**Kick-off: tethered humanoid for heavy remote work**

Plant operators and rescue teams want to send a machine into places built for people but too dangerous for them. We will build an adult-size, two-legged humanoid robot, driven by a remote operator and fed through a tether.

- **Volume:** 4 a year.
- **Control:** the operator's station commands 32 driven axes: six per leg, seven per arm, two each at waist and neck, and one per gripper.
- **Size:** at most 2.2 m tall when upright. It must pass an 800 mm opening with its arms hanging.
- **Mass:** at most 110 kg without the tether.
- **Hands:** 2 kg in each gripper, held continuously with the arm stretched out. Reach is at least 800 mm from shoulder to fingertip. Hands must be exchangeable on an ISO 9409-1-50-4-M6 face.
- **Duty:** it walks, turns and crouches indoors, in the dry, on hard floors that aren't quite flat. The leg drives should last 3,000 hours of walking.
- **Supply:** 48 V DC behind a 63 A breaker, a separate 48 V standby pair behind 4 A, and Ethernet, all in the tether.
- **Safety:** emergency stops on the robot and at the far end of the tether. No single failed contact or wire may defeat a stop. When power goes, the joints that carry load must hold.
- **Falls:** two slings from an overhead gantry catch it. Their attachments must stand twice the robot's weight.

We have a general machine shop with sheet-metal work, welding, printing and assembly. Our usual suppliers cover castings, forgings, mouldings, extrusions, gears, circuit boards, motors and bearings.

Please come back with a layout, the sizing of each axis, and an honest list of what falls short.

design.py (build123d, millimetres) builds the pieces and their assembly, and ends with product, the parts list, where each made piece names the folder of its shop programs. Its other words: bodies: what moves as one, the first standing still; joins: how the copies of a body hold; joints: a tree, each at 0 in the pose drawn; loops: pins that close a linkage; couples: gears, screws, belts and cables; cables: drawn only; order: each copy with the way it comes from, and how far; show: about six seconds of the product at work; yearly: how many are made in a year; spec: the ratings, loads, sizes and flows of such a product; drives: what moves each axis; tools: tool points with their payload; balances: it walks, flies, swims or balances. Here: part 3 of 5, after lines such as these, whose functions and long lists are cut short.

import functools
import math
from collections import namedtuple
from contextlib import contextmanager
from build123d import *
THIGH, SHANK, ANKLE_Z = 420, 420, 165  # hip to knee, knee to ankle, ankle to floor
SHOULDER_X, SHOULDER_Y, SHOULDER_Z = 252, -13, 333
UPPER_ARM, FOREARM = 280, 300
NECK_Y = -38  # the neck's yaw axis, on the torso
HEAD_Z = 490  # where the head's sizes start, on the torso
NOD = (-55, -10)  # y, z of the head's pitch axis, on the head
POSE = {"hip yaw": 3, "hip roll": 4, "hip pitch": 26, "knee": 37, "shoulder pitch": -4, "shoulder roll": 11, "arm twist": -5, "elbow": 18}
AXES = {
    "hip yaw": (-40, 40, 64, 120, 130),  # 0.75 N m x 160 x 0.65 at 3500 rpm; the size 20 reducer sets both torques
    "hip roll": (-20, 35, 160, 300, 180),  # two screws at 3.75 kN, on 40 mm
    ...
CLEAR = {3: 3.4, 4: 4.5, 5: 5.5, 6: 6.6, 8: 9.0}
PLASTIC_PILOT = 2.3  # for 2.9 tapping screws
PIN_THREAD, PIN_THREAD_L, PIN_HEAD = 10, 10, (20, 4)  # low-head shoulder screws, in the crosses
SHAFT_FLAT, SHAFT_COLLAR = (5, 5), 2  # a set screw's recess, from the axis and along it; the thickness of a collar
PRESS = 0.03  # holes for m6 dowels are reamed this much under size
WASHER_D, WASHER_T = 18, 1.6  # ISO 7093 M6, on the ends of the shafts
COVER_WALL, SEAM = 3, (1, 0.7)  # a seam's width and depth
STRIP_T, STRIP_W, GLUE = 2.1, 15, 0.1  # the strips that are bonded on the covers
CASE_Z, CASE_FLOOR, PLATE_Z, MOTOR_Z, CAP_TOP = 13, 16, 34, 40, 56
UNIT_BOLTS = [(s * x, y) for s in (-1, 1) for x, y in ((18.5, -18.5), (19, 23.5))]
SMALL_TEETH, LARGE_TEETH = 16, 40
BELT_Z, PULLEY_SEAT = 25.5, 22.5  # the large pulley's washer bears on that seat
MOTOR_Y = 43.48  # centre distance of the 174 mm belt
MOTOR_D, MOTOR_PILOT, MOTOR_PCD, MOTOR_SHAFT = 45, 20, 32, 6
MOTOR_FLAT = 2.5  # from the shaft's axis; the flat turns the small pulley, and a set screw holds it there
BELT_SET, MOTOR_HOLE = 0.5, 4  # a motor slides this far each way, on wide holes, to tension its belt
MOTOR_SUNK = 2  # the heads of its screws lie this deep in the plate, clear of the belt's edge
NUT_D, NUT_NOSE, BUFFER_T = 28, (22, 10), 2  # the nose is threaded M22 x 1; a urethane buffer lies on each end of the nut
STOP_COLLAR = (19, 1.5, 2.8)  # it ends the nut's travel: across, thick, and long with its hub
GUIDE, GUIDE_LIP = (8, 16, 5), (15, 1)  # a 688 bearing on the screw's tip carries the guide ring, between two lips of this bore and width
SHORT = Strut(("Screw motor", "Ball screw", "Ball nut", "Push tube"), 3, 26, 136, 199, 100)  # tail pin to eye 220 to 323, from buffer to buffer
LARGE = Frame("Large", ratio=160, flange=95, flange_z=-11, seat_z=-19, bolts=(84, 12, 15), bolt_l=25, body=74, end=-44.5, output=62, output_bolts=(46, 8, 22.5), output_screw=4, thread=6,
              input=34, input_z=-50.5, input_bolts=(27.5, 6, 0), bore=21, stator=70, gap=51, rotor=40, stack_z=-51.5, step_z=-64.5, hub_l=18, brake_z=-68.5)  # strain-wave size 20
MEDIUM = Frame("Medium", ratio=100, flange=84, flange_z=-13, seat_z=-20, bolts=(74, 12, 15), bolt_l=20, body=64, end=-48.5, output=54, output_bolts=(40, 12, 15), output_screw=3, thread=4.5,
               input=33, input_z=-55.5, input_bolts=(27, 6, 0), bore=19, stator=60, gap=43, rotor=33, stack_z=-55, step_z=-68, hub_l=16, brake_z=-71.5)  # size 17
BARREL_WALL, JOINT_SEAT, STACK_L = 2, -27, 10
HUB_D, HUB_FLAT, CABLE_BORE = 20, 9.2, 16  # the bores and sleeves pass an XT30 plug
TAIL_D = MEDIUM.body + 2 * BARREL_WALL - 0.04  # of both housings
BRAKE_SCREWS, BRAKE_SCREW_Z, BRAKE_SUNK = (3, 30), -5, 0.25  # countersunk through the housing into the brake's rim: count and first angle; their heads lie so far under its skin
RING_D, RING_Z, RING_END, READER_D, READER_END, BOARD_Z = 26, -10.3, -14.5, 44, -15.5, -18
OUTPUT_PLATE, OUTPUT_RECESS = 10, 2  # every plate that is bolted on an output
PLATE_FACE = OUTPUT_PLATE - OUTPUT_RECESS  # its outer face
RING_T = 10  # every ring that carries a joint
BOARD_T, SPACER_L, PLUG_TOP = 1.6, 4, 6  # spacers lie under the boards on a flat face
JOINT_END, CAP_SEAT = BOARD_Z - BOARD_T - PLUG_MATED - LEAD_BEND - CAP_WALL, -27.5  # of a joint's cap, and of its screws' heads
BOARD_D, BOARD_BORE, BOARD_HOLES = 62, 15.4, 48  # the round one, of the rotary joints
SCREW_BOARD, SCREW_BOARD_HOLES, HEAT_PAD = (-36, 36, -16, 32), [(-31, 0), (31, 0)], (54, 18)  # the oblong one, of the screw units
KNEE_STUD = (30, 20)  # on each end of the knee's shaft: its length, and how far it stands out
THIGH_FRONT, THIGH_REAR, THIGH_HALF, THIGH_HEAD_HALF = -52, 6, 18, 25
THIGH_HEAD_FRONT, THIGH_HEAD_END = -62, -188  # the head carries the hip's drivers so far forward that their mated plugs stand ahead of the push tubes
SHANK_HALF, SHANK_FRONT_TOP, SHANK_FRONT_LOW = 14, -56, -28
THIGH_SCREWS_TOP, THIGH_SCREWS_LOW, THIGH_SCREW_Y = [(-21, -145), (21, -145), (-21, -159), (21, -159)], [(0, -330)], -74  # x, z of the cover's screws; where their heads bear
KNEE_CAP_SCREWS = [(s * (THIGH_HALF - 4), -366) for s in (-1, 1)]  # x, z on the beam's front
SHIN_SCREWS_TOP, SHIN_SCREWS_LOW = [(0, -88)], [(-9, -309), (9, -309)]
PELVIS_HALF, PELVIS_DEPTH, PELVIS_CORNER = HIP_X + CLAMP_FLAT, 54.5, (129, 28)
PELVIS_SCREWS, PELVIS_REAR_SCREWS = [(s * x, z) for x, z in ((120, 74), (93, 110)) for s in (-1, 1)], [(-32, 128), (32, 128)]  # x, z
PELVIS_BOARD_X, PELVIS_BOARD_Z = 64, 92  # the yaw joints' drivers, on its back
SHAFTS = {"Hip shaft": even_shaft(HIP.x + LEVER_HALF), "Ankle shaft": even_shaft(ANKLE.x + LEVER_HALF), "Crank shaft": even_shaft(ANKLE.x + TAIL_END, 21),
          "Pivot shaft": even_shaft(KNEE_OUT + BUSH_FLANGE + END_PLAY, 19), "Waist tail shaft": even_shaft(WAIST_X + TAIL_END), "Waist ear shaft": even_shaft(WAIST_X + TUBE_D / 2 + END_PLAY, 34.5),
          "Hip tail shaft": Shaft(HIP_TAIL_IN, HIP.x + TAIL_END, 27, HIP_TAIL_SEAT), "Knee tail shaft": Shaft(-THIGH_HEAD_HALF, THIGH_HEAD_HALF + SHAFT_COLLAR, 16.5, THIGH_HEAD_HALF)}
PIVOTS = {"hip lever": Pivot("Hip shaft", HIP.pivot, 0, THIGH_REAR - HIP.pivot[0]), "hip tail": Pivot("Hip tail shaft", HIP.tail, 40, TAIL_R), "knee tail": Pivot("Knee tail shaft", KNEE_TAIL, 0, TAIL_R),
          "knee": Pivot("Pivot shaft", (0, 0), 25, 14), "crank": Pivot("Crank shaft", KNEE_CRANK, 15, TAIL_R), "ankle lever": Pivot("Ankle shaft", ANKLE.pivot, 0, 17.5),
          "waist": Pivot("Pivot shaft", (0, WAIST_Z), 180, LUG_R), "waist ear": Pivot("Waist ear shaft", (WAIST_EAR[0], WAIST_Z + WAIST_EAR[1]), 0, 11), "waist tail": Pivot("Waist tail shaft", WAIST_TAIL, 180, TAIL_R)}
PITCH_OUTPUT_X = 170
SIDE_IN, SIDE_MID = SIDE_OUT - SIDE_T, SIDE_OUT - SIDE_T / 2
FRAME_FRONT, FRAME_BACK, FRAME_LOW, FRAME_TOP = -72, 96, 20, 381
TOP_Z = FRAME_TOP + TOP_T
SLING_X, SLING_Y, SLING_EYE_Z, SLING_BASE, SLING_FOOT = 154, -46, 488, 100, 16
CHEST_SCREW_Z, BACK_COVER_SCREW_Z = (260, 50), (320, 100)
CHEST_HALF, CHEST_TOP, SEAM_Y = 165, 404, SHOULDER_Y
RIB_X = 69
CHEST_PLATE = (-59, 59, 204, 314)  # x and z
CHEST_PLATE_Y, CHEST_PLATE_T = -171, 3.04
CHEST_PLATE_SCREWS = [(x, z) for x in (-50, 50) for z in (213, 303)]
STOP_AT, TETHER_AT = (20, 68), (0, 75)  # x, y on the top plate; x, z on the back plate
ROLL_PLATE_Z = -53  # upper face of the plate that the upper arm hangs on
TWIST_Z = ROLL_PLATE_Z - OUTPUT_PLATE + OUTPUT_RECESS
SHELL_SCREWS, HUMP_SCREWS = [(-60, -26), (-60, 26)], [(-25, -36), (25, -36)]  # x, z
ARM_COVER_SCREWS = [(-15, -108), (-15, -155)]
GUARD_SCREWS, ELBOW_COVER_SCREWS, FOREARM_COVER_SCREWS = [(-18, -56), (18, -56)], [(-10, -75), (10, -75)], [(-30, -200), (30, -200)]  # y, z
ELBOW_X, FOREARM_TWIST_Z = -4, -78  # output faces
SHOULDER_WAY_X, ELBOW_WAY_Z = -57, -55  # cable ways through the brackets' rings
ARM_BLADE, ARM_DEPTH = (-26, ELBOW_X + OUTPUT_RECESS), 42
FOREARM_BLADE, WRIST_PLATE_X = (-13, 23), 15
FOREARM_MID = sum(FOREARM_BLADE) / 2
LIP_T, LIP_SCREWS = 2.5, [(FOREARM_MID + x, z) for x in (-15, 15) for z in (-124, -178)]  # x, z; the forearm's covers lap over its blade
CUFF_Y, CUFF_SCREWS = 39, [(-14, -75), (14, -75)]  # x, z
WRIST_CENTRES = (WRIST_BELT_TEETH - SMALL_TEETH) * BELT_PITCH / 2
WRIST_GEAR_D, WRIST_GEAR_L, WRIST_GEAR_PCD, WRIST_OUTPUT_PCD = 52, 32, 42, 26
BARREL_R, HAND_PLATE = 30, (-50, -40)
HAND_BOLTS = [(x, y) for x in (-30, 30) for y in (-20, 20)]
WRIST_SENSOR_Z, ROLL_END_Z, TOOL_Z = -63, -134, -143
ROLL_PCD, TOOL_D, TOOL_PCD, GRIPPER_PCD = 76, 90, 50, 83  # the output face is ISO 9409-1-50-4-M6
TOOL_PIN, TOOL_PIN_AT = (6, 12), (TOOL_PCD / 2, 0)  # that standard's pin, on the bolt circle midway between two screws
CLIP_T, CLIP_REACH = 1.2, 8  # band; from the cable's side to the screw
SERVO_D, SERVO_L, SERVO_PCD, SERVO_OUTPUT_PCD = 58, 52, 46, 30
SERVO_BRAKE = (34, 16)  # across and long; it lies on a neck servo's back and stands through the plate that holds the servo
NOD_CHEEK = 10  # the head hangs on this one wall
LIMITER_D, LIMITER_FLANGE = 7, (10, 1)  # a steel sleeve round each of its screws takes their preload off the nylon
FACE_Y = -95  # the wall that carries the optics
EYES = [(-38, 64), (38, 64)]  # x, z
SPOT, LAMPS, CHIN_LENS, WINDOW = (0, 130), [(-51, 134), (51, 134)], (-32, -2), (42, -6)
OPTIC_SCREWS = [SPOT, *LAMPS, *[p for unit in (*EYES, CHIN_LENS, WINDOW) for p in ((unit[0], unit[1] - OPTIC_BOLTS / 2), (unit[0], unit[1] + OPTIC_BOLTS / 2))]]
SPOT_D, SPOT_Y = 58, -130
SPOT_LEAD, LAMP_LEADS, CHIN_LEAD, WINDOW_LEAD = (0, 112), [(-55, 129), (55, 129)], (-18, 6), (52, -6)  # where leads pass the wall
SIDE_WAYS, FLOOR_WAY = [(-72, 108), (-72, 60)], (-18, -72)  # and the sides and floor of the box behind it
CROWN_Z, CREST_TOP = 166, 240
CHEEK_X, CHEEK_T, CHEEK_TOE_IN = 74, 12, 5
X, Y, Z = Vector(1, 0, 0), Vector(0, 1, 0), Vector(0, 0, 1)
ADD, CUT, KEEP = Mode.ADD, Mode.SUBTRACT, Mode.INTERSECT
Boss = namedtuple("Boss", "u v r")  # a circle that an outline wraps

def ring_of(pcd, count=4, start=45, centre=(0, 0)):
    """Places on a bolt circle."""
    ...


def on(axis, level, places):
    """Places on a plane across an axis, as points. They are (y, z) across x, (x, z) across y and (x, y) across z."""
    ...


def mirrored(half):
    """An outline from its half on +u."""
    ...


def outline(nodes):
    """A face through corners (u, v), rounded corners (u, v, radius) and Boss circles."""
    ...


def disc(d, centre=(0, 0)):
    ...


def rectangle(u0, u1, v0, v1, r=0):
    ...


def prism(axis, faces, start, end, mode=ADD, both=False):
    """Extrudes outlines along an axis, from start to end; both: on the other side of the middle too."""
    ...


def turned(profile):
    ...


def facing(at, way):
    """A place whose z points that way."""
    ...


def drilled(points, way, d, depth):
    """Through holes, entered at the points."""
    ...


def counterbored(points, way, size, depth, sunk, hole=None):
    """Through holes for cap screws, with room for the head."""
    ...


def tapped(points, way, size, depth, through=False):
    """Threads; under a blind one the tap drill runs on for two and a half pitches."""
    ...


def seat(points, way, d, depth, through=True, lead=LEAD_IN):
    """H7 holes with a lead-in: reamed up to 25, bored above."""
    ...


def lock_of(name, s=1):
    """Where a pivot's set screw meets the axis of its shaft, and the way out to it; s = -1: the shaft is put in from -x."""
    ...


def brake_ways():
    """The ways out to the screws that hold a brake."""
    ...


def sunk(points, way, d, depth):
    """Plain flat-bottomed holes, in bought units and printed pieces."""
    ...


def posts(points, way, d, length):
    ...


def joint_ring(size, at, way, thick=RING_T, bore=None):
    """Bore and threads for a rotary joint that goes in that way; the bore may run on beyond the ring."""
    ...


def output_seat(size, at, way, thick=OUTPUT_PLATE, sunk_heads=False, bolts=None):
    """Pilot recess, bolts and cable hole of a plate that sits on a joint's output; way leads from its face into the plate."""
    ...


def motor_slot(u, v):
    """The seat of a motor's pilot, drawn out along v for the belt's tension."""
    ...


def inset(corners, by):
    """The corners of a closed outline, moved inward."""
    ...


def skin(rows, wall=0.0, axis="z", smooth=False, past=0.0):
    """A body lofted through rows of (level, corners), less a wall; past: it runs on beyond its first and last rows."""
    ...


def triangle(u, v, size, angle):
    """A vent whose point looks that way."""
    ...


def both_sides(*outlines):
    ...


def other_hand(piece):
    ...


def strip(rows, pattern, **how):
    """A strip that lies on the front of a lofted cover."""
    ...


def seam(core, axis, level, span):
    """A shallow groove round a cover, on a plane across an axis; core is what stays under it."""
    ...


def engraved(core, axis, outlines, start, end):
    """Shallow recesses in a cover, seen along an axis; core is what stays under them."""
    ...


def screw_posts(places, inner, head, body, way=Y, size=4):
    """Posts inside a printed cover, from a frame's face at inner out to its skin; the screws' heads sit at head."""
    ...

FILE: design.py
# ======================================================================== arm
def make_shoulder_bracket():
    face, ring = PITCH_OUTPUT_X - OUTPUT_RECESS - SHOULDER_X, (JOINT_SEAT - RING_T, JOINT_SEAT)
    with BuildPart() as bracket:  # from the shoulder's centre
        prism("x", [(ring[0], -38), (38, -38, 16), (38, 38, 16), (ring[0], 38)], face, face + OUTPUT_PLATE)
        prism("y", [Boss(0, 0, LARGE.flange / 2 + 1), (face + OUTPUT_PLATE, 38), (face + OUTPUT_PLATE, -38)], *ring)
        output_seat(LARGE, X * face, X)
        joint_ring(LARGE, Y * ring[1], -Y)
        tapped(on("y", ring[0], SHELL_SCREWS), Y, 4, RING_T, through=True)
        drilled([Vector(SHOULDER_WAY_X, ring[0], 0)], Y, CABLE_BORE, RING_T)
    return bracket.part


TWIST_BOLTS = [(x, y) for x, y in ring_of(*MEDIUM.output_bolts) if not 0 < y < PLATE_FACE]  # two of the twelve would lie under the upright


def make_roll_bracket():
    low, front = ROLL_PLATE_Z - OUTPUT_PLATE, -OUTPUT_RECESS
    with BuildPart() as bracket:
        prism("z", rectangle(-33, 33, -33, 33, 14), low, ROLL_PLATE_Z)
        prism("y", [Boss(0, 0, 36), (-33, ROLL_PLATE_Z), (33, ROLL_PLATE_Z)], front, front + OUTPUT_PLATE)
        output_seat(LARGE, Y * front, Y)
        prism("y", rectangle(-14.5, 14.5, ROLL_PLATE_Z, -35, 6), front, front + OUTPUT_PLATE, CUT)  # the cable turns down here
        output_seat(MEDIUM, Z * low, Z, bolts=TWIST_BOLTS)
        tapped(on("y", front + OUTPUT_PLATE, HUMP_SCREWS), -Y, 4, OUTPUT_PLATE, through=True)
    return bracket.part


def ring_outline():
    """A twist joint's ring, which takes in the top of the blade under it."""
    return mirrored([(-ARM_BLADE[0], -ARM_DEPTH), (ARM_DEPTH, -24, 20), (ARM_DEPTH, 24, 20), (-ARM_BLADE[0], ARM_DEPTH)])


def make_upper_arm_frame():
    top, elbow, d = TWIST_Z + JOINT_SEAT, (0, -UPPER_ARM), ARM_DEPTH
    with BuildPart() as frame:
        prism("x", [(d, top - RING_T), (d, -185, 30), (27, -218, 30), Boss(*elbow, 32), (-27, -218, 30), (-d, -185, 30), (-d, top - RING_T)], *ARM_BLADE)
        prism("z", ring_outline(), top - RING_T, top)
        prism("x", mirrored([(35, top - RING_T, 7.5), (35, -178, 16)]), -50, 50, CUT)  # the twist joint stands here
        prism("x", mirrored([(26, -189, 8), (15, -240, 8)]), -50, 50, CUT)  # window
        joint_ring(MEDIUM, Z * top, -Z, bore=RING_T + 8)
        output_seat(MEDIUM, Vector(ARM_BLADE[1], *elbow), -X, ARM_BLADE[1] - ARM_BLADE[0], sunk_heads=True)
        for s in (-1, 1):
            tapped(on("y", s * d, ARM_COVER_SCREWS), -Y * s, 4, d - 35, through=True)
            drilled(on("y", s * 31, [(sum(ARM_BLADE) / 2 + x, z) for x in (-7, 7) for z in (-219, -233)]), -Y * s, CLEAR[3], 16)  # for cable ties
    return frame.part


def make_elbow_bracket():
    low, ring = FOREARM_TWIST_Z - OUTPUT_RECESS, (ELBOW_X - JOINT_SEAT, ELBOW_X - JOINT_SEAT + RING_T)
    top = low + OUTPUT_PLATE
    with BuildPart() as bracket:  # from the elbow's axis
        prism("z", [(-32, -31, 12), (ring[1], -31), (ring[1], 31), (-32, 31, 12)], low, top)
        prism("x", [Boss(0, 0, MEDIUM.flange / 2 + 0.5), (-31, top), (31, top)], *ring)
        output_seat(MEDIUM, Z * low, Z)
        joint_ring(MEDIUM, X * ring[0], X)
        tapped(on("x", ring[1], GUARD_SCREWS), -X, 4, RING_T, through=True)
        drilled([Vector(ring[0], 0, ELBOW_WAY_Z)], X, CABLE_BORE, RING_T)
        tapped(on("x", -32, ELBOW_COVER_SCREWS), X, 4, 8)
        for s in (-1, 1):
            tapped(on("y", s * 31, CUFF_SCREWS), -Y * s, 3, 5)
    return bracket.part


def make_forearm_frame():
    top, wrist, motor, d = FOREARM_TWIST_Z + JOINT_SEAT, (0, -FOREARM), (0, WRIST_CENTRES - FOREARM), ARM_DEPTH
    inner, outer = FOREARM_BLADE
    with BuildPart() as frame:  # from the elbow's axis
        prism("x", [(d, top - RING_T), (d, -200, 40), Boss(*wrist, 29), (-d, -200, 40), (-d, top - RING_T)], inner, outer)
        prism("z", ring_outline(), top - RING_T, top)
        prism("x", mirrored([(35, top - RING_T, 7.5), (35, -187, 7.5)]), -50, 50, CUT)  # the twist joint stands here
        prism("x", (rectangle(-50, 50, -FOREARM - 40, 39 - FOREARM), [Boss(*motor, 21.5), Boss(0, motor[1] - 18, 21.5)]), inner, WRIST_PLATE_X, CUT)  # room for barrel and motor
        joint_ring(MEDIUM, Z * top, -Z, bore=RING_T + 8)
        prism("y", tuple(rectangle(FOREARM_MID + x - 6, FOREARM_MID + x + 6, -275, -192, 5.8) for x in (-9, 9)), 34, d, CUT, both=True)  # pockets
        ties = [*[(FOREARM_MID, z) for z in (-126, -152, -178)], *[(FOREARM_MID + x, z) for x in (-8.5, 8.5) for z in (-140, -168)]]
        for s in (-1, 1):
            drilled(on("y", s * d, ties), -Y * s, CLEAR[3], d - 35)  # for cable ties
            tapped(on("y", s * d, LIP_SCREWS), -Y * s, 3, d - 35, through=True)
        seat(on("x", WRIST_PLATE_X, [wrist]), X, MOTOR_PILOT, outer - WRIST_PLATE_X)
        prism("x", motor_slot(*motor), WRIST_PLATE_X, outer, CUT)
        counterbored(on("x", outer, ring_of(WRIST_GEAR_PCD, centre=wrist)), -X, 4, outer - WRIST_PLATE_X, 4)
        counterbored(on("x", outer, ring_of(MOTOR_PCD, 3, 90, motor)), -X, 3, outer - WRIST_PLATE_X, 3, MOTOR_HOLE)
        for level, way in ((inner, X), (outer, -X)):
            tapped(on("x", level, FOREARM_COVER_SCREWS), way, 4, 8)
    return frame.part


def make_wrist_bracket():
    low, top = HAND_PLATE
    face = WRIST_PLATE_X - WRIST_GEAR_L - 2
    with BuildPart() as bracket:  # from the wrist's axis
        prism("z", rectangle(-38, 58, -30, 30, 4), low, top)  # plate that juts outward
        prism("x", mirrored([(26, top), (26, low), (22.5, low, 10), (0, low - 17, 4)]), 52, 58)  # its lip
        prism("x", [Boss(0, 0, BARREL_R), (-BARREL_R, top), (BARREL_R, top)], face - 6, WRIST_PLATE_X - 1)  # barrel
        prism("x", disc(WRIST_GEAR_D + 2), face + 2, WRIST_PLATE_X, CUT)
        seat([X * (face + 2)], -X, 36, 2, through=False)
        counterbored(on("x", face - 6, ring_of(WRIST_OUTPUT_PCD)), X, 4, 6, 3)
        seat([Z * low], Z, 26, 2, through=False)
        drilled(on("z", low, HAND_BOLTS), Z, CLEAR[4], top - low)
    return bracket.part

def make_tool_flange():
    with BuildPart() as flange:  # ISO 9409-1-50-4-M6 above, the gripper's bolt circle below
        r = TOOL_D / 2
        turned([(6, ROLL_END_Z + 3), (15.3, ROLL_END_Z + 3), (15.73, ROLL_END_Z + 2.6), (15.73, ROLL_END_Z), (r - 1.5, ROLL_END_Z), (r, ROLL_END_Z - 1.5), (r, TOOL_Z + 0.5), (r - 0.5, TOOL_Z), (6, TOOL_Z)])
        counterbored(on("z", TOOL_Z, ring_of(TOOL_PCD)), Z, 6, ROLL_END_Z - TOOL_Z, 6.2)
        seat(on("z", TOOL_Z, [TOOL_PIN_AT]), Z, TOOL_PIN[0] - PRESS, ROLL_END_Z - TOOL_Z)
        tapped(on("z", TOOL_Z, ring_of(GRIPPER_PCD)), Z, 3, ROLL_END_Z - TOOL_Z, through=True)
    return flange.part


def make_neck_bracket():
    low, face = TOP_Z + SERVO_L - 2 - HEAD_Z, -SERVO_L / 2
    with BuildPart() as bracket:  # on the head's sizes
        prism("z", [(face - 8, NECK_Y - 29), (32, NECK_Y - 29, 14), (32, NECK_Y + 29, 14), (face - 8, NECK_Y + 29)], low, low + 8)
        prism("x", [Boss(*NOD, 29), (NECK_Y - 29, low + 10, 12), (NECK_Y - 29, low), (NECK_Y + 29, low), (NECK_Y + 29, low + 8)], face - 8, face)
        seat([Vector(0, NECK_Y, low)], Z, 40, 2, through=False)
        counterbored(on("z", low + 8, ring_of(SERVO_OUTPUT_PCD, centre=(0, NECK_Y))), -Z, 4, 6, 4)
        counterbored(on("x", face - 8, ring_of(SERVO_PCD, centre=NOD)), X, 4, 8, 4)
        drilled(on("x", face - 8, [NOD]), X, SERVO_BRAKE[0] + 1, 8)  # the pitch servo's brake stands through
    return bracket.part


# ======================================================================== covers, printed in nylon
def leg_row(z, front, flat, half, corner, r):
    """A leg cover's section: creased front, slanted corners, flat sides that run far back."""
    return z, mirrored([(0, front), (flat, front + 5, r), (half, front + corner, r), (half, 140)])


THIGH_ROWS = [leg_row(-70, -76, 52, 76, 32, 6), leg_row(-224, -79, 52, 76, 34, 6), leg_row(-285, -76, 49, 76, 34, 16), leg_row(-330, -75, 47, 76, 34, 20), leg_row(-380, -74, 38, 75, 43, 30)]  # the hip units swing clear of its corners
THIGH_EDGE = [(-90, -119), (-42, -119), (56, -78, 4), (72, -97, 4), (50, -165, 30), (42, -230), (30, -353, 4), (2, -372, 4), (-90, -338)]
SHIN_ROWS = [leg_row(-50, -77, 36, 68, 42, 30), leg_row(-170, -67, 50, 69, 22, 12), leg_row(-325, -38, 56, 69, 14, 6), leg_row(-395, -34, 58, 69, 12, 6)]
SHIN_EDGE = [(-90, -66), (14, -60, 4), (22, -175), (26, -232, 6), (50, -252, 8), (82, -370, 10), (25, -386, 10), (-45, -354), (-90, -354)]
STRIP_X = 39


def leg_cover(rows, edge, seam_z):
    add(skin(rows))
    add(skin(rows, COVER_WALL, past=1), mode=CUT)
    prism("x", edge, -90, 90, KEEP)
    seam(skin(rows, SEAM[1]), "x", 0, (-90, 0, *seam_z))


def make_thigh_cover():
    with BuildPart() as cover:
        leg_cover(THIGH_ROWS, THIGH_EDGE, (-318, -126))
        prism("z", outline(inset(THIGH_ROWS[0][1], 2)) - outline(inset(THIGH_ROWS[0][1], 5)) & rectangle(-70, 70, -90, -48), -122, -108)  # collar
        screw_posts(THIGH_SCREWS_TOP, THIGH_HEAD_FRONT, THIGH_SCREW_Y, skin(THIGH_ROWS, 1))
        screw_posts(THIGH_SCREWS_LOW, THIGH_FRONT, THIGH_SCREW_Y, skin(THIGH_ROWS, 1))
        prism("y", both_sides(triangle(26, -196, 10, 0), triangle(26, -245, 11, 0), triangle(26, -296, 13, 0)), -90, -60, CUT)  # vents
        prism("y", both_sides(triangle(65, -196, 9, 180), triangle(64, -240, 9, 180), triangle(62, -290, 13, 180)), -90, -40, CUT)
        engraved(skin(THIGH_ROWS, 1), "y", rectangle(-16, 16, -340, -322, 1), -90, -60)  # panel round the lower screw
        sunk(on("x", -80, [(25, -112)]), X, 7, 160)
    return cover.part


def make_shin_cover():
    with BuildPart() as cover:
        leg_cover(SHIN_ROWS, SHIN_EDGE, (-360, -100))
        screw_posts(SHIN_SCREWS_TOP, SHANK_FRONT_TOP, SHANK_FRONT_TOP - 14, skin(SHIN_ROWS, 1))
        screw_posts(SHIN_SCREWS_LOW, SHANK_FRONT_LOW, SHANK_FRONT_LOW - 9, skin(SHIN_ROWS, 1))
        prism("y", both_sides(triangle(23, -152, 11, 0), *[triangle(27, z, 9, 0) for z in (-202, -245, -288)]), -90, -30, CUT)  # vents
        prism("x", tuple(triangle(y, z, 10, 180) for y, z in ((-38, -150), (-30, -200), (-22, -250), (-12, -300))), 60, 80, CUT, both=True)
    return cover.part


def make_left_thigh_strip():
    return strip(THIGH_ROWS, rectangle(STRIP_X - STRIP_W / 2, STRIP_X + STRIP_W / 2, -266, -131))


def make_right_thigh_strip():
    return other_hand(make_left_thigh_strip())


def make_left_shin_strip():
    return strip(SHIN_ROWS, rectangle(STRIP_X - STRIP_W / 2, STRIP_X + STRIP_W / 2, -352, -174))


def make_right_shin_strip():
    return other_hand(make_left_shin_strip())


KNEE_R, KNEE_HALF = 70, 43
KNEE_TREAD = [[(9, z), (21, z + 9), (21, z + 10.2), (9, z + 1.2)] for z in range(-36, 1, 9)]  # x, z of its herringbone grooves


def knee_shell(grow):
    """The knee cap's body, from the knee's axis: a crowned arc that runs on straight up."""
    r, h = KNEE_R + grow, KNEE_HALF + grow
    section = outline([(20, -h), (r - 16, -h, 10 + grow), (r, -22 - grow / 2, 16 + grow), (r, 22 + grow / 2, 16 + grow), (r - 16, h, 10 + grow), (20, h)])
    face = Plane(origin=(0, 0, 0), x_dir=(0, -1, 0), z_dir=(0, 0, 1)) * section
    lean = Rot(-8, 0, 0)
    return lean * Solid.revolve(face, 82 - grow / 2 * (grow < 0), Axis.X).fuse(Solid.extrude(face, Z * (58 - grow * (grow < 0))))


def make_knee_cap():
    with BuildPart() as cap:
        add(knee_shell(0))
        add(knee_shell(-COVER_WALL), mode=CUT)
        prism("x", [(-30, 70), (-21, 10), (-19, -22, 20), (-5, -52), (20, -52), (20, 70)], -50, 50, CUT)
        screw_posts([(x, z + THIGH) for x, z in KNEE_CAP_SCREWS], THIGH_FRONT, THIGH_FRONT - 5, knee_shell(-1))
        prism("z", rectangle(-17, 17, -41, 0, 3), -90, -50, CUT)  # notch for the shank
        sunk(on("y", -90, [(x, z) for x in (-8, 8) for z in (14, 30)]), Y, 6, 35)  # vents
        engraved(knee_shell(-SEAM[1]), "y", both_sides(*KNEE_TREAD), -90, -40)
    return cap.part


def make_knee_strip():
    with BuildPart() as band:
        prism("x", [(-100, 40), (-100, -80), (-64, -80), (-32, -40), (-32, 40)], -STRIP_W / 2, STRIP_W / 2)
        add(knee_shell(STRIP_T), mode=KEEP)
        add(knee_shell(GLUE), mode=CUT)
    return band.part


PELVIS_OUTLINE = mirrored([(0, -90), (22, -79), (136, -57, 4), (157, -30, 4), (157, 50, 4), (120, 84, 6)])
PELVIS_COVER_Z = (43, 135)
PELVIS_VENTS = [[(56, 111), (75, 122), (75, 90)], [(59, 85), (58, 59), (77, 61)], [(103, 100), (103, 85), (121, 93)]]  # x, z
PELVIS_POSTS = {-1: (PELVIS_SCREWS, 3.5), 1: (PELVIS_REAR_SCREWS, 14)}  # each half's screws, and how far their heads lie from the frame


def pelvis_half(way):
    """The half of the pelvis cover that goes on from that side."""
    low, top = PELVIS_COVER_Z
    prism("z", PELVIS_OUTLINE, low, top)
    if way < 0:
        prism("z", outline(PELVIS_OUTLINE) & rectangle(-22, 22, -100, 0), low - 9, low)
    prism("z", inset(PELVIS_OUTLINE, COVER_WALL), low - 9, top, CUT)
    prism("z", rectangle(-170, 170, way * 0.3, way * 100), 0, 150, KEEP)
    places, post = PELVIS_POSTS[way]
    screw_posts(places, way * PELVIS_DEPTH, way * (PELVIS_DEPTH + post), Solid.extrude(outline(inset(PELVIS_OUTLINE, 1)), Z * 150), -Y * way)


def make_pelvis_front():
    with BuildPart() as cover:
        pelvis_half(-1)
        prism("y", both_sides(*[[(*p, 0.8) for p in t] for t in PELVIS_VENTS]), -100, -40, CUT)  # vents
        sunk(on("y", -100, [(s * x, z) for s in (-1, 1) for x, z in ((118, 110), (88, 76))]), Y, 9, 60)
        prism("x", (triangle(-16, 112, 10, 180), triangle(-16, 70, 10, 180)), 150, 160, CUT, both=True)
    return cover.part


def make_pelvis_back():
    with BuildPart() as cover:
        pelvis_half(1)
    return cover.part


def chest_row(z, panel, rib, facet, side, half=CHEST_HALF):
    """The chest's section: sunk middle panel, rib, slanted facet, side."""
    return z, mirrored([(RIB_X - 11, panel), (RIB_X - 9, rib), (RIB_X + 9, rib), (RIB_X + 11, rib + 5), facet, (half, side), (half, 60)])


CHEST_ROWS = [chest_row(-8, -108, -117, (112, -106), -66), chest_row(71, -119, -139, (125, -119), -80), chest_row(150, -131, -158, (137, -123), -92),
              chest_row(230, -146, -172, (148, -121), -99), chest_row(309, -156, -175, (149, -122), -100), chest_row(388, -152, -166, (130, -128), -92)]
CHEST_BROW = [CHEST_ROWS[-1], chest_row(CHEST_TOP, -112, -120, (124, -100), -76, CHEST_HALF - 8)]
CHEST_SIDE_HOLES, BACK_SIDE_HOLES, BACK_SEAM_Z = [(-69, 244), (-38, 166), (-38, 142)], [(36, 166)], 216  # y, z
DIMPLES = [(46, 348), (47, 170), (21, 144), (46, 119), (20, 94), (47, 70)]


@functools.cache
def chest_body():
    return skin(CHEST_ROWS, smooth=True).fuse(skin(CHEST_BROW))


def chest_room(wall):
    """The inside of the chest cover, which follows the rib's fold."""
    rows = [(z, mirrored([(RIB_X - 8, c[0][1] + wall), (RIB_X - 6, c[1][1] + wall + 2), (RIB_X + 9, c[3][1] + wall), (c[4][0] - wall / 2, c[4][1] + wall), (c[5][0] - wall, c[5][1] + wall / 2), (c[5][0] - wall, 70)])) for z, c in CHEST_ROWS + CHEST_BROW[1:]]
    lower = [(rows[0][0] - 1, rows[0][1]), *rows[1:-2], (rows[-2][0] - 2, rows[-2][1])]
    return skin(lower, smooth=True).fuse(skin([lower[-1], (CHEST_TOP - wall, rows[-1][1])]))


def chest_strip(pattern, thick=STRIP_T):
    with BuildPart() as band:
        prism("y", pattern, -200, -100)
        add(Pos(0, -thick - 0.3) * chest_body(), mode=KEEP)
        add(Pos(0, -GLUE) * chest_body(), mode=CUT)
    return band.part


def panel_y(z):
    return next(a[1][0][1] + (b[1][0][1] - a[1][0][1]) * (z - a[0]) / (b[0] - a[0]) for a, b in zip(CHEST_ROWS, CHEST_ROWS[1:]) if z <= b[0])


def make_chest_cover():
    with BuildPart() as cover:
        add(chest_body())
        prism("y", tuple(rectangle(x - 8, x + 8, z - 8, z + 8, 3) for x, z in CHEST_PLATE_SCREWS), CHEST_PLATE_Y, -135)  # pads under the plate
        add(chest_room(COVER_WALL + 0.5), mode=CUT)
        prism("x", rectangle(SEAM_Y - SEAM[0], 100, -20, 420), -200, 200, CUT)
        prism("y", mirrored([(34, 34), (46, 24), (78, 22), (114, 0), (170, 12), (170, -20)]), -200, 0, CUT)  # lower edge
        prism("y", disc(150, (0, 448)), -200, 0, CUT)  # neck
        prism("z", rectangle(-SLING_X - 16, SLING_X + 16, FRAME_FRONT - 2, 0), FRAME_TOP + 4, 420, CUT)
        prism("x", disc(LARGE.flange + 2, (SHOULDER_Y, SHOULDER_Z)), 150, 170, CUT, both=True)
        wells = on("y", -110, [(s * SIDE_MID, CHEST_SCREW_Z[0]) for s in (-1, 1)])  # round the upper screws
        add([facing(p, -Y) * Solid.make_cylinder(13, 40) & Pos(0, 1.5) * chest_body() for p in wells])
        screw_posts([(s * SIDE_MID, z) for s in (-1, 1) for z in CHEST_SCREW_Z], FRAME_FRONT, FRAME_FRONT - 9, Pos(0, 1.5) * chest_body())
        sunk([p - Y * COVER_WALL for p in wells], -Y, 20, 40)
        sunk(on("y", CHEST_PLATE_Y, CHEST_PLATE_SCREWS), Y, PLASTIC_PILOT, 12)
        add([Pos(s * x, panel_y(z) - 7.5, z) * Solid.make_sphere(9.5) for x, z in DIMPLES for s in (-1, 1)], mode=CUT)
        prism("x", [(panel_y(30) + 1.5, 30), (panel_y(41) + 1.5, 41), (-140, 41), (-140, 30)], -28, 28, CUT)  # step over the lower notch
        sunk(on("y", -140, [(s * 150, 376) for s in (-1, 1)]), Y, 4, 45)
        sunk(on("x", -170, CHEST_SIDE_HOLES), X, 7, 20)
        sunk(on("x", 170, CHEST_SIDE_HOLES), -X, 7, 20)
    return cover.part


def make_chest_strip():
    return chest_strip(rectangle(RIB_X - STRIP_W / 2, RIB_X + STRIP_W / 2, 26, 386), 3.6)  # thicker than the short ones, to be printed upright


def make_left_chest_zigzag():
    return chest_strip([(81, 257), (129, 266), (129, 303), (146, 307), (146, 323), (114, 317), (114, 279), (81, 273)])


def make_right_chest_zigzag():
    return other_hand(make_left_chest_zigzag())


def make_chest_plate():
    x0, x1, z0, z1 = CHEST_PLATE
    with BuildPart() as plate:
        prism("y", mirrored([(21, z0 + 16, 2), (33, z0, 2), (x1, z0, 3), (x1, z1, 3), (33, z1, 2), (21, z1 - 16, 2)]), CHEST_PLATE_Y - CHEST_PLATE_T, CHEST_PLATE_Y)
        sunk(on("y", CHEST_PLATE_Y, CHEST_PLATE_SCREWS), -Y, CLEAR[3], CHEST_PLATE_T)
    return plate.part


def back_row(z, rear, half=CHEST_HALF):
    return z, mirrored([(half, -60), (half, rear - 14, 6), (half - 20, rear, 6)])


BACK_ROWS = [back_row(12, 108), back_row(120, 116), back_row(360, 116), back_row(CHEST_TOP, 108, CHEST_HALF - 6)]


def make_back_cover():
    with BuildPart() as cover:
        add(skin(BACK_ROWS))
        add(skin(BACK_ROWS, COVER_WALL, past=1), mode=CUT)
        prism("x", rectangle(-100, SEAM_Y + SEAM[0], 0, 420), -200, 200, CUT)
        prism("x", disc(LARGE.flange + 2, (SHOULDER_Y, SHOULDER_Z)), 150, 170, CUT, both=True)
        prism("z", rectangle(-170, 170, -20, 8), FRAME_TOP - 3, 420, CUT)
        prism("y", (disc(50, TETHER_AT), *[rectangle(-90, 90, z, z + 7, 3) for z in range(230, 340, 18)]), 90, 130, CUT)  # tether and vents
        seam(skin(BACK_ROWS, SEAM[1]), "z", BACK_SEAM_Z, (-170, 170, -20, 130))
        prism("x", rectangle(2, 22, 235, 257, 2), CHEST_HALF - 1, 170, CUT, both=True)  # a small panel in each side
        sunk(on("x", -170, BACK_SIDE_HOLES), X, 7, 340)
        screw_posts([(s * SIDE_MID, z) for s in (-1, 1) for z in BACK_COVER_SCREW_Z], FRAME_BACK, FRAME_BACK + 9, skin(BACK_ROWS, 1), -Y)
    return cover.part


def shell_row(y, x0, x1, z0, z1, r):
    return y, [(x0, z0, 8), (x1, z0, 0.6 * r), (x1, z1, r), (x0, z1, 10)]


SHELL_ROWS = [shell_row(-106, -72, 38, -38, 40, 38), shell_row(-99, -78, 45, -48, 56, 50), shell_row(-84, -81, 51, -58, 70, 60), shell_row(-63, -82, 54, -63, 78, 66), shell_row(-40, -82, 54, -64, 80, 68)]
SHELL_BACK = 42


def shell_body(wall=0):
    """The domed front of a shoulder shell, and the hood that runs back from it."""
    rows = [(y + wall * share, corners) for (y, corners), share in zip(SHELL_ROWS, (1, 0.7, 0.4, 0.1, 0))]
    return skin(rows, wall, "y", smooth=True).fuse(skin([rows[-1], (SHELL_BACK + wall, rows[-1][1])], wall, "y"))


def make_left_shoulder_shell():
    with BuildPart() as shell:  # the left one, from the shoulder's centre
        add(shell_body())
        add(shell_body(COVER_WALL), mode=CUT)
        prism("y", [(-58, -90), (90, -90), (90, 100), (40, 100), (10, 50), (-58, 50)], -54, 60, CUT)  # the arm swings here
        prism("x", rectangle(-41, 60, -90, 42, 3), -90, -56, CUT)  # the bracket passes here
        screw_posts(SHELL_SCREWS, JOINT_SEAT - RING_T, JOINT_SEAT - RING_T - 9, shell_body(1))
        prism("y", ([(-50, -10, 1), (-45, 22, 1), (-10, 27, 1)], [(-34, -26, 1), (6, 5, 1), (2, -23, 1)]), -110, -90, CUT)  # vents
        sunk(on("y", -110, [(-25, 60), (28, -26)]), Y, 5, 45)
        seam(shell_body(SEAM[1]), "z", -34, (-90, 60, -110, -60))
    return shell.part


def make_right_shoulder_shell():
    return other_hand(make_left_shoulder_shell())


def hump_row(y, half, z0, z1):
    return y, mirrored([(half, z0, 0.35 * half), (half, z1, 0.85 * half)])


HUMP_ROWS = [hump_row(-21, 53, -66, 53), hump_row(24, 53, -66, 53), hump_row(54, 45, -62, 44), hump_row(72, 32, -50, 26)]


def make_shoulder_hump():
    with BuildPart() as hump:
        add(skin(HUMP_ROWS, axis="y"))
        add(skin([(y - 1 - 2 * (y > 60), corners) for y, corners in HUMP_ROWS], COVER_WALL, "y"), mode=CUT)
        prism("z", rectangle(-40, 40, -30, 40, 12), -70, ROLL_PLATE_Z + 1, CUT)  # the twist joint
        screw_posts(HUMP_SCREWS, PLATE_FACE, PLATE_FACE + 9, skin(HUMP_ROWS, 1, "y"), -Y)
    return hump.part


def arm_row(z, half, deep):
    return z, mirrored([(half - 20, -deep, 14), (half, 20 - deep, 14), (half, deep - 20, 14), (half - 20, deep, 14)])


ARM_ROWS = [arm_row(-69, 49, 50), arm_row(-130, 50, 51), arm_row(-187, 47, 48), arm_row(-201, 45, 42)]


def make_arm_cover():
    with BuildPart() as cover:  # the front of the left arm and the back of the right
        add(skin(ARM_ROWS))
        add(skin(ARM_ROWS, 2.5, past=1), mode=CUT)
        prism("z", rectangle(-60, 60, -0.2, 70), -220, -60, CUT)
        screw_posts(ARM_COVER_SCREWS, -ARM_DEPTH, -ARM_DEPTH - 6, skin(ARM_ROWS, 1))
        prism("x", (triangle(-14, -105, 11, 90), triangle(-14, -155, 11, 270)), 40, 60, CUT, both=True)  # vents
    return cover.part


def make_second_arm_cover():
    return other_hand(make_arm_cover())


def make_arm_strip():
    return strip(ARM_ROWS, rectangle(-7, 7, -185, -81))


def guard_row(x, half, z0, z1):
    return x, mirrored([(half - 10, z0, 5), (half, -30, 20), (half, z1 - 30, 12), (half - 28, z1, 12)])


GUARD_ROWS = [guard_row(39, 47, -97, 58), guard_row(61, 47, -97, 52), guard_row(103.5, 40, -97, 43)]


def make_elbow_guard():
    with BuildPart() as guard:  # from the elbow's axis
        add(skin(GUARD_ROWS, axis="x"))
        add(skin([(GUARD_ROWS[0][0] - 1, GUARD_ROWS[0][1]), GUARD_ROWS[1], (GUARD_ROWS[2][0] - 2.5, GUARD_ROWS[2][1])], 2.5, "x"), mode=CUT)
        face = ELBOW_X - JOINT_SEAT + RING_T
        posts(on("x", face, GUARD_SCREWS), X, 12, 9)
        screw_posts(GUARD_SCREWS, face, face + 9, skin(GUARD_ROWS, 1, "x"), -X)
        prism("z", disc(MEDIUM.flange + 4), -100, -83, CUT)  # the twist joint's flange
        prism("y", [(46, -60, 1), (64, -60, 1), (54, -18, 1)], -60, 60, CUT)  # vents
        prism("z", tuple(rectangle(55, 90, y - 3, y + 3, 2) for y in (-22, 22)), -100, -90, CUT)
        sunk(on("x", 90, [(-22, 10), (22, 10)]), X, 8, 15)
    return guard.part


def elbow_row(z, inner, half):
    return z, [(35, -half), (inner + 18, -half, 10), (inner, 18 - half, 10), (inner, half - 18, 10), (inner + 18, half, 10), (35, half)]


ELBOW_ROWS = [elbow_row(-84, -39, 39), elbow_row(-30, -52, 46), elbow_row(62, -52, 46)]


def make_elbow_cover():
    with BuildPart() as cover:  # the inner cheek and the cuff under the elbow
        add(skin(ELBOW_ROWS))
        add(skin([(z, [(x + 6 * (x > 0), *rest) for x, *rest in corners]) for z, corners in ELBOW_ROWS], 2.5, past=1), mode=CUT)
        prism("y", [(-46, 70), (-46, -20, 20), (-30, -70, 8), (60, -70), (60, 70)], -60, 60, CUT)
        prism("x", mirrored([(60, -100), (50, -30), (36, 30, 20), (14, 58, 8)]), -60, 60, KEEP)
        screw_posts(ELBOW_COVER_SCREWS, -32, -36, skin(ELBOW_ROWS, 1), X)
        seam(skin(ELBOW_ROWS, SEAM[1], past=1), "x", 0, (-60, 60, -90, -60))
        for s in (-1, 1):
            posts(on("y", s * 31, CUFF_SCREWS), Y * s, 8, CUFF_Y - 31)
            sunk(on("y", s * 31, CUFF_SCREWS), Y * s, CLEAR[3], CUFF_Y - 31)
            sunk(on("y", s * CUFF_Y, CUFF_SCREWS), Y * s, 8, 3)
    return cover.part


def forearm_row(z, inner, outer, half):
    return z, [(inner, 12 - half, 6), (inner + 14, -half, 6), (outer - 14, -half, 6), (outer, 12 - half, 6), (outer, half - 12, 6), (outer - 14, half, 6), (inner + 14, half, 6), (inner, half - 12, 6)]


FOREARM_ROWS = [forearm_row(-116, -45, 50, 44), forearm_row(-235, -45, 50, 42), forearm_row(-262, -36, 46, 35), forearm_row(-300, -30, 44, 33), forearm_row(-320, -29, 44, 26), forearm_row(-332, -29, 43, 16)]


def forearm_half(way):
    face = FOREARM_BLADE[way > 0]
    add(skin(FOREARM_ROWS))
    add(skin(FOREARM_ROWS, 2.5, past=1), mode=CUT)
    prism("y", [(face + way * 0.2, -100), (face + way * 0.2, -255), (way * 25.5, -262), (way * 25.5, -340), (way * 70, -340), (way * 70, -100)], -60, 60, KEEP)
    seam(skin(FOREARM_ROWS, SEAM[1]), "z", -188, (-60, 60, -60, 60))
    prism("y", rectangle(*sorted((FOREARM_MID + way * 11.5, face + way * 7)), -184, -118, 2), ARM_DEPTH, ARM_DEPTH + LIP_T, both=True)  # lips
    for s in (-1, 1):
        sunk(on("y", s * ARM_DEPTH, LIP_SCREWS), Y * s, CLEAR[3], LIP_T)
    screw_posts(FOREARM_COVER_SCREWS, face, face + way * 9, skin(FOREARM_ROWS, 1), -X * way)
    prism("x", (rectangle(-16, 16, -190, -150, 4), rectangle(-16, 16, -232, -202, 4)), way * 38, way * 60, CUT)  # windows


def make_forearm_outer_cover():
    with BuildPart() as cover:
        forearm_half(1)
    return cover.part


def make_forearm_inner_cover():
    with BuildPart() as cover:
        forearm_half(-1)
    return cover.part


CHEEK_SCREWS = [(-70, 154), (18, 164), (-84, 20)]  # y, z
CREST_SCREWS = [(0, -112), (0, -66)]  # x, y


def cheek_place(s):
    """A head's side plate toes in toward the face."""
    return Pos(s * CHEEK_X, -40) * Rot(0, 0, -s * CHEEK_TOE_IN) * Pos(0, 40)


def make_head_frame():
    out = SERVO_L / 2
    with BuildPart() as frame:
        prism("y", mirrored([(62, -30, 8), (66, 100), (66, CROWN_Z, 10)]), FACE_Y, FACE_Y + 6)  # wall that carries the optics
        prism("y", disc(76, SPOT), SPOT_Y, FACE_Y)  # hood of the upper unit
        prism("x", [(FACE_Y, 40), (-14, 40, 8), (26, 104, 8), (26, CROWN_Z, 4), (FACE_Y, CROWN_Z)], -46, 46)  # box
        prism("z", rectangle(-20, 20, -124, -4, 4), CROWN_Z - 8, CROWN_Z + 3)
        prism("z", tuple(rectangle(-11, 11, y, y + 5) for y in range(-54, -9, 10)), CROWN_Z + 3, CROWN_Z + 7)  # ribbed rail behind the crest
        prism("x", [(FACE_Y + 6, 43), (30, 43), (30, CROWN_Z - 9), (FACE_Y + 6, CROWN_Z - 9)], -43, 43, CUT)
        prism("x", [Boss(*NOD, 26), (-30, 42), (FACE_Y + 3, 42), (FACE_Y + 3, 0)], out - 2, out + NOD_CHEEK)  # cheek on the pitch servo
        for y, z in CHEEK_SCREWS[:2]:
            posts(on("x", -90, [(y, z)]), X, 14, 180)
        prism("y", both_sides([(48, 98, 2), (70, 98), (70, 118), (48, 118, 2)]), FACE_Y, FACE_Y + 6, CUT)  # gaps between the units
        prism("y", rectangle(3, 19, -40, 30, 4), FACE_Y, FACE_Y + 6, CUT)
        prism("x", rectangle(FACE_Y, -77, 13, 27, 2), 40, 90, both=True)
        for s in (-1, 1):
            add(cheek_place(s) * Pos(s * 50, 0, 80) * Solid.make_box(100, 400, 400, Plane((-50, -200, -200))), mode=CUT)
            sunk([(cheek_place(s) * Pos(0, *p)).position for p in CHEEK_SCREWS], (Rot(0, 0, -s * CHEEK_TOE_IN) * Pos(-s, 0)).position, PLASTIC_PILOT, 14)
        sunk(on("x", out - 2, [NOD]), X, 40.4, 2)
        sunk(on("x", out, ring_of(SERVO_OUTPUT_PCD, centre=NOD)), X, LIMITER_D, NOD_CHEEK)
        sunk(on("x", out, [NOD]), X, 10, NOD_CHEEK)
        sunk(on("y", SPOT_Y, [SPOT]), Y, SPOT_D + 0.4, FACE_Y - SPOT_Y)
        sunk(on("y", FACE_Y, OPTIC_SCREWS), Y, CLEAR[3], 6)
        sunk(on("y", FACE_Y, [(x * 0.6, z) for x, z in EYES]), Y, 14, 6)  # cable ways
        sunk(on("y", FACE_Y, [SPOT_LEAD, *LAMP_LEADS, CHIN_LEAD, WINDOW_LEAD]), Y, 4.5, 6)
        sunk(on("x", -46, SIDE_WAYS), X, 10, 92)
        sunk(on("z", 40, [FLOOR_WAY]), Z, 10, 3)
        sunk(on("z", 40, [(0, -30)]), Z, 20, 3)
        sunk(on("z", CROWN_Z + 3, CREST_SCREWS), -Z, PLASTIC_PILOT, 10)
    return frame.part


def make_left_head_side():
    edge = [(-118, 140, 6), (-82, 166, 8), (32, 176, 8), (48, 155, 6), (45, 120, 20), (22, 27, 6), (-52, 16, 8), (-76, -18, 6), (-104, -26, 6), (-118, -18, 4), (-118, 8, 4), (-96, 32, 8), (-96, 80, 8), (-118, 92, 4)]
    with BuildPart() as side:  # the left one, from x = 0 outward
        prism("x", edge, 0, CHEEK_T)
        chamfer(side.faces().sort_by(Axis.X)[-1].edges(), 3)
        prism("x", [(-100, 130, 5), (-58, 144, 8), (27, 152, 6), (25, 100, 6), (-56, 92, 8), (-100, 112, 5)], 0, CHEEK_T, CUT)  # handle
        sunk(on("x", CHEEK_T, [(y + 5 * (k % 2), z) for k, z in enumerate(range(40, 85, 9)) for y in range(-40, 11, 10)]), -X, 4.5, 3)  # perforation
        sunk(on("x", 0, CHEEK_SCREWS), X, 3.2, CHEEK_T)
        sunk(on("x", 6, CHEEK_SCREWS), X, 6.5, CHEEK_T)
    return side.part


def make_right_head_side():
    return other_hand(make_left_head_side())


def make_crest():
    low = CROWN_Z + 3
    with BuildPart() as crest:
        prism("x", [(-124, low), (-122, CREST_TOP - 8, 3), (-106, CREST_TOP, 4), (-84, 230, 6), (-72, 214), (-58, low)], -18, 18)
        prism("x", disc(22, (-92, 214)), -21, 21)
        prism("y", rectangle(-10, 10, low + 5, 250, 2), -130, -104, CUT)
        prism("y", rectangle(-10, 10, low + 5, 250, 2), -74, -50, CUT)
        prism("y", disc(14, (0, 212)), -128, -104)
        prism("y", disc(9, (0, 212)), -128, -124, CUT)
        sunk(on("z", low, CREST_SCREWS), Z, 3.2, 5)
        sunk(on("z", low + 5, CREST_SCREWS), Z, 6.5, 80)
    return crest.part


def make_camera_bezel():
    r = SPOT_D / 2
    with BuildPart() as ring:  # a conical bezel round the upper unit's lens
        turned([(15.2, 0), (r, 0), (r, 13.5), (r - 0.5, 14), (r - 6, 14), (15.2, 9)])
    return ring.part


def make_spot_camera():
    with BuildPart() as camera:
        turned([(0, 0), (28, 0), (28, 25), (15, 25), (15, 30), (0, 32)])
        sunk([Vector()], Z, 3, 7)
    return camera.part


# ======================================================================== putting it together
COPIES, BODIES, JOINTS, DRIVES, LOOPS, COUPLES, JOINS, TOOLS, CABLES, ORDER = {}, {}, {}, [], [], [], [], [], [], []
PLUGS, TAILS, BOARDS, CLIPS = {}, {}, {}, {}  # the frames of the rotary joints and screw motors, of the joints' tails, of the drivers and of the clips, for the cables
BENCHES = [ORDER]  # the list of steps that is being written is the last


class Link(namedtuple("Link", "body place")):
    """A frame that moves with a body."""

    def __mul__(self, move):
        return Link(self.body, self.place * move)

    def point(self, *p):
        return (self.place * Pos(*p)).position if p else self.place.position

    def at(self, *p):
        return list(self.point(*p))

    def way(self, v):
        return list(self.point(v) - self.point())

    def seen(self, point):
        """A point of the product in this frame."""
        return (self.place.inverse() * Pos(point)).position


def copy(piece, link):
    COPIES.setdefault(piece, []).append(link.place)
    name = f"{piece}-{len(COPIES[piece])}"
    BODIES.setdefault(link.body, []).append(name)
    return name


def step(names, link, way, travel):
    """What is named comes in from that way of the link; the first on a bench is only laid down."""
    first = not any("put" in s for s in BENCHES[-1])
    BENCHES[-1].append({"put": names} if first else {"put": names, "from": link.way(way), "travel": travel})
    return names


def put(piece, link, way=Z, travel=60):
    return step([copy(piece, link)], link, way, travel)[0]


def put_unit(way, travel, *parts):
    """The parts of one bought unit, each (piece, link), go in together."""
    return step([copy(*part) for part in parts], parts[0][1], way, travel)


def mount(group, link, way, travel):
    step(["@" + group], link, way, travel)


@contextmanager
def bench(group):
    BENCHES.append([])
    yield group
    ORDER.append({"group": group, "steps": BENCHES.pop()})


def screws(link, size, length, seats, way, kind="Cap screw M"):
    """Screws whose heads bear at the seats and whose shanks point that way."""
    return step([copy(f"{kind}{size}x{length}", link * facing(p, -way)) for p in seats], link, -way, length + 2)


def cover_screws(link, length, seats, way):
    screws(link, 4, length, seats, way, "Button screw M")


def join(a, b, how):
    JOINS.append([a, b, how])


def bush(link, host, at, way, length, flange=False):
    """A bush that is pressed in from that way, until its flange or its end lies at that place."""
    join(put(f"{'Flanged bush' if flange else 'Bush'} {length}", link * facing(at, way), Z, length + 1), host, "press")


def pivot_pin(link, length, seat_at, way):
    """A shoulder screw whose shoulder seats on a face that looks that way."""
    put(f"Shoulder screw {length}", link * facing(seat_at + way * length, way), Z, length + PIN_THREAD_L + 2)


def dowel(link, host, d, length, middle, way):
    join(put(f"Dowel {d}x{length}", link * facing(middle - way * length / 2, way), Z, length + 20), host, "press")


def shaft(name, link, s=1):
    """A pivot's shaft, slipped in from +x, or from -x."""
    piece, at, *_ = PIVOTS[name]
    put(piece, link * Location(Plane((0, *at), x_dir=lock_of(name)[1], z_dir=X * s)), Z, SHAFTS[piece].end - SHAFTS[piece].start + 2)


def lock(name, link, s=1):
    """A shaft's set screw, which is tightened once the end play is shared out."""
    at, out = lock_of(name, s)
    put("Set screw M4x5", link * facing(at + out * (SHAFT_FLAT[0] - 0.02 + 5), out), Z, PIVOTS[name].wall)


def end_washer(link, at, way):
    """Washer and screw on a shaft's end, which looks that way."""
    put("Shaft washer", link * facing(at, way), Z, 10)
    screws(link, 6, 10, [at + way * WASHER_T], -way, "Button screw M")


def end_stud(link, at, way):
    """Stud, washer and nut on a shaft's end."""
    end = link * facing(at, way)
    put("Knee stud", end * Pos(0, 0, KNEE_STUD[1]), Z, KNEE_STUD[0])
    put("Shaft washer", end, Z, KNEE_STUD[0])
    put("Knee stud nut", end * Pos(0, 0, WASHER_T), Z, KNEE_STUD[0])


def through_shaft(name, link, keep=end_washer):
    piece, at, *_ = PIVOTS[name]
    shaft(name, link)
    for way in (X, -X):
        keep(link, Vector(0, *at) + way * SHAFTS[piece].end, way)
    lock(name, link)


def sleeve(link, host, at, way, piece="Cable sleeve"):
    """A rubber sleeve in a cable way, pushed in from that way."""
    join(put(piece, link * facing(at, way), Z, 11), host, "press")

def clip(name, link, d, at, way, toward):
    """A clip on a face that looks that way; its cable lies toward that side of its screw."""
    place = link * Location(Plane(at, x_dir=-toward, z_dir=way))
    band = place * Pos(-d / 2 - CLIP_REACH, 0)
    put(f"Cable clip {d}", band, Z, 12)
    cover_screws(place, 8, [Z * (2 * CLIP_T + 0.2)], -Z)
    CLIPS[name] = band * Pos(0, 0, d / 2 + CLIP_T)


def hinge(name, base, body, way, drawn=0, kind="hinge"):
    JOINTS[name] = {"name": name, "type": kind, "on": base.body, "moves": body, "at": base.at(), "axis": base.way(way)}
    return Link(body, base.place * Location((0, 0, 0), tuple(way), drawn))


def axis(side, kind, base, body, way, drawn=None):
    """One of the robot's axes; gives the link that it moves, in the pose as drawn."""
    drawn = POSE.get(kind, 0) if drawn is None else drawn
    link = hinge(side + kind, base, side + body, way, drawn)
    JOINTS[side + kind]["range"] = [round(end - drawn, 1) for end in AXES[kind][:2]]
    return link


def drive(side, kind, motor, shared=None, brake=True):
    rated, peak, speed = AXES[kind][2:]
    DRIVES.append({"joint": side + kind, "by": motor, "rated": rated, "peak": peak, "speed": speed, "brake": brake, **({"with": side + shared} if shared else {})})


def small_pulley(piece, link):
    pulley = put(piece, link, -Z, 20)
    screws(link, 3, 3, [Y * (MOTOR_FLAT - 0.02 + 3)], -Y, "Set screw M")  # with thread locker
    return pulley


def belt_stage(piece, link, follower, driver, pulleys):
    belt = copy(piece, link)
    BENCHES[-1].append({"put": [belt], "in_place": "wound"})
    COUPLES.append({"follows": follower, "drive": driver, "between": pulleys, "belt": belt})


def driver_board(name, link, host, seat_at, way, plugs):
    """A screw unit's driver on a face that looks that way, with its plugs toward that side. Its bridge lies on a pad, which leads the heat into the frame."""
    board = BOARDS[name] = link * Location(Plane(seat_at + way * SPACER_L, x_dir=plugs.cross(way), z_dir=way))
    join(put("Heat pad", board, Z, 20), host, "glue")  # by its own adhesive face
    step([copy("Spacer", board * Pos(*p)) for p in SCREW_BOARD_HOLES], board, Z, 20)
    put("Screw driver board", board, Z, 20)
    screws(board, 3, 12, on("z", BOARD_T, SCREW_BOARD_HOLES), -Z)


def yaw_driver(name, pelvis, x):
    board, places = pelvis * Location(Plane((x, PELVIS_DEPTH + SPACER_L, PELVIS_BOARD_Z), x_dir=-X, z_dir=Y)), ring_of(BOARD_HOLES, 2, 0)
    BOARDS[name] = board
    join(put("Yaw heat pad", board, Z, 20), PELVIS_FRAME, "glue")  # by its own adhesive face
    step([copy("Spacer", board * Pos(*p)) for p in places], board, Z, 20)
    put("Driver board", board, Z, 20)
    screws(board, 3, 10, on("z", BOARD_T, places), -Z)


def screw_unit(name, base, tail, eye, motor_way, other_body, strut=SHORT):
    """A screw unit, built on its own bench, from a tail pin on a link to an eye at a point of another body."""
    run, (motor_piece, screw_piece, nut_piece, tube_piece) = base.seen(eye) - tail, strut.pieces
    case = hinge(name + " swing", base * Location(Plane(tail, x_dir=motor_way.cross(run).normalized(), z_dir=run)), name + " case", X)
    tube = hinge(name + " stroke", case * Pos(0, 0, run.length - strut.tube), name + " tube", Z, kind="slide")
    screw = hinge(name + " screw", case, name + " screw", Z)
    motor = case * Pos(0, MOTOR_Y, MOTOR_Z)
    PLUGS[name] = motor * Pos(0, 0, strut.motor)
    rotor = hinge(name + " motor", motor, name + " motor", Z, 180 / SMALL_TEETH)
    LOOPS.append({"between": [tube.body, other_body], "at": tube.at(0, 0, strut.tube), "axis": case.way(X)})
    with bench(name + " screw") as spinning:
        spindle, nut = put_unit(Z, 0, (screw_piece, screw), (nut_piece, tube))
        join(put("Rear buffer", tube * Pos(0, 0, -strut.nut - BUFFER_T), -Z, strut.thread), nut, "glue")
        join(put("Front buffer", tube * Pos(0, 0, NUT_NOSE[1]), Z, strut.thread), nut, "glue")
        put("Stop collar", screw * Pos(0, 0, strut.thread), Z, 10)
        tip = screw * Pos(0, 0, strut.thread + STOP_COLLAR[2])
        guide = put("Guide bearing", tip, Z, 10)
        screws(tip, 5, 16, [Z * GUIDE[2]], -Z, "Button screw M")
        JOINS.extend([[guide, spindle, "press"], [put("Guide ring", tip, Z, 12), guide, "snap"]])
    with bench(name + " unit") as group:
        put("Motor plate", case)
        servo = put_unit(Z, 40, (motor_piece, motor), (motor_piece + " shaft", rotor))
        screws(motor, 3, 10, on("z", PLATE_Z + MOTOR_SUNK - MOTOR_Z, ring_of(MOTOR_PCD, 3, 90)), Z, "Button screw M")  # left slack until the case is on and the belt is taut
        put_unit(Z, 150, ("Screw bearing outer ring", case), ("Screw bearing inner ring", screw))
        put("Bearing cap", case, Z, 150)
        mount(spinning, case, Z, 160)
        small = small_pulley("Small pulley", rotor * Pos(0, 0, BELT_Z - MOTOR_Z))
        large = put("Large pulley", screw * Pos(0, 0, BELT_Z), -Z, 30)
        end_washer(screw, Z * PULLEY_SEAT, -Z)
        belt_stage("Screw belt", case * Pos(0, 0, BELT_Z), name + " motor", name + " screw", [small, large])
        housing = put("Belt case", case, -Z, 25)
        screws(case, 4, 30, on("z", CAP_TOP, UNIT_BOLTS), -Z)
        push_tube = put(tube_piece, tube, Z, strut.tube)
        bush(case, housing, X * 7.5, X, 15)
        bush(tube, push_tube, Vector(7.5, 0, strut.tube), X, 15)
    COUPLES.append({"follows": name + " screw", "drive": name + " stroke", "ratio": -360 / strut.lead, "between": [spindle, nut], "unit": True})
    return group, servo


def joint_unit(side, kind, size, case, output, own_driver=True):
    """Builds a rotary joint on its bench. case and output are its output face, on the two bodies."""
    name, large = side + kind, "Large " * (size is LARGE)
    PLUGS[name], rotor = case, hinge(name + " rotor", case, name + " rotor", Z)
    tail, spindle, places = case * Pos(0, 0, size.brake_z), rotor * Pos(0, 0, size.brake_z), ring_of(BOARD_HOLES, 2, 0)
    TAILS[name] = tail
    with bench(name + " rotor") as spinning:
        hub = put((large + "rotor hub").capitalize(), rotor)
        magnets = put((large + "joint rotor").capitalize(), rotor, Z, 20)
    with bench(name + " joint") as group:
        housing = put(size.name + " joint housing", case)
        stator = put((large + "joint stator").capitalize(), case, Z if large else -Z, 50)
        _, flexspline, generator = put_unit(Z, 45, (size.name + " reducer case", case), (size.name + " reducer output", output), (size.name + " reducer input", rotor))
        mount(spinning, case, -Z, 40)
        screws(rotor, 3, size.hub_l, on("z", size.step_z, ring_of(*size.input_bolts)), Z)
        brake, _ = put_unit(-Z, 20, ("Brake body", tail), ("Brake disc", spindle))
        for out in brake_ways():
            screws(tail, 3, 8, [out * (TAIL_D / 2 - BRAKE_SUNK) + Z * BRAKE_SCREW_Z], -out, "Countersunk screw M")
        put("Encoder ring", spindle, -Z, 10)
        screws(spindle, 3, 3, [Vector(0, HUB_FLAT - 0.02 + 3, (RING_Z + RING_END) / 2)], -Y, "Set screw M")
        put("Encoder reader", tail, -Z, 10)
        if own_driver:
            BOARDS[name] = tail * Pos(0, 0, BOARD_Z) * Rot(180, 0, 0)
            join(put("Joint heat pad", BOARDS[name], Z, 10), brake, "glue")  # by its own adhesive face
            put("Driver board", BOARDS[name], Z, 10)
            put("Joint cap", tail, -Z, 100)
        screws(tail, 3, 25 if own_driver else 12, on("z", CAP_SEAT if own_driver else BOARD_Z, places), Z)
    JOINS.extend([[magnets, hub, "glue"], [stator, housing, "glue"]])
    with_axis = Vector(*JOINTS[name]["axis"]).dot(Vector(*case.way(Z))) > 0
    ratio = -size.ratio if with_axis == (JOINTS[name]["on"] == case.body) else size.ratio
    COUPLES.append({"follows": name + " rotor", "drive": name, "ratio": ratio, "between": [generator, flexspline], "unit": True})
    drive(side, kind, [stator, magnets])
    return group


def rotary_joint(side, kind, size, case, output):
    """Builds a rotary joint and bolts it into its ring."""
    mount(joint_unit(side, kind, size, case, output), case, Z, 110)
    screws(case, 3, size.bolt_l, on("z", size.flange_z, ring_of(*size.bolts)), -Z)
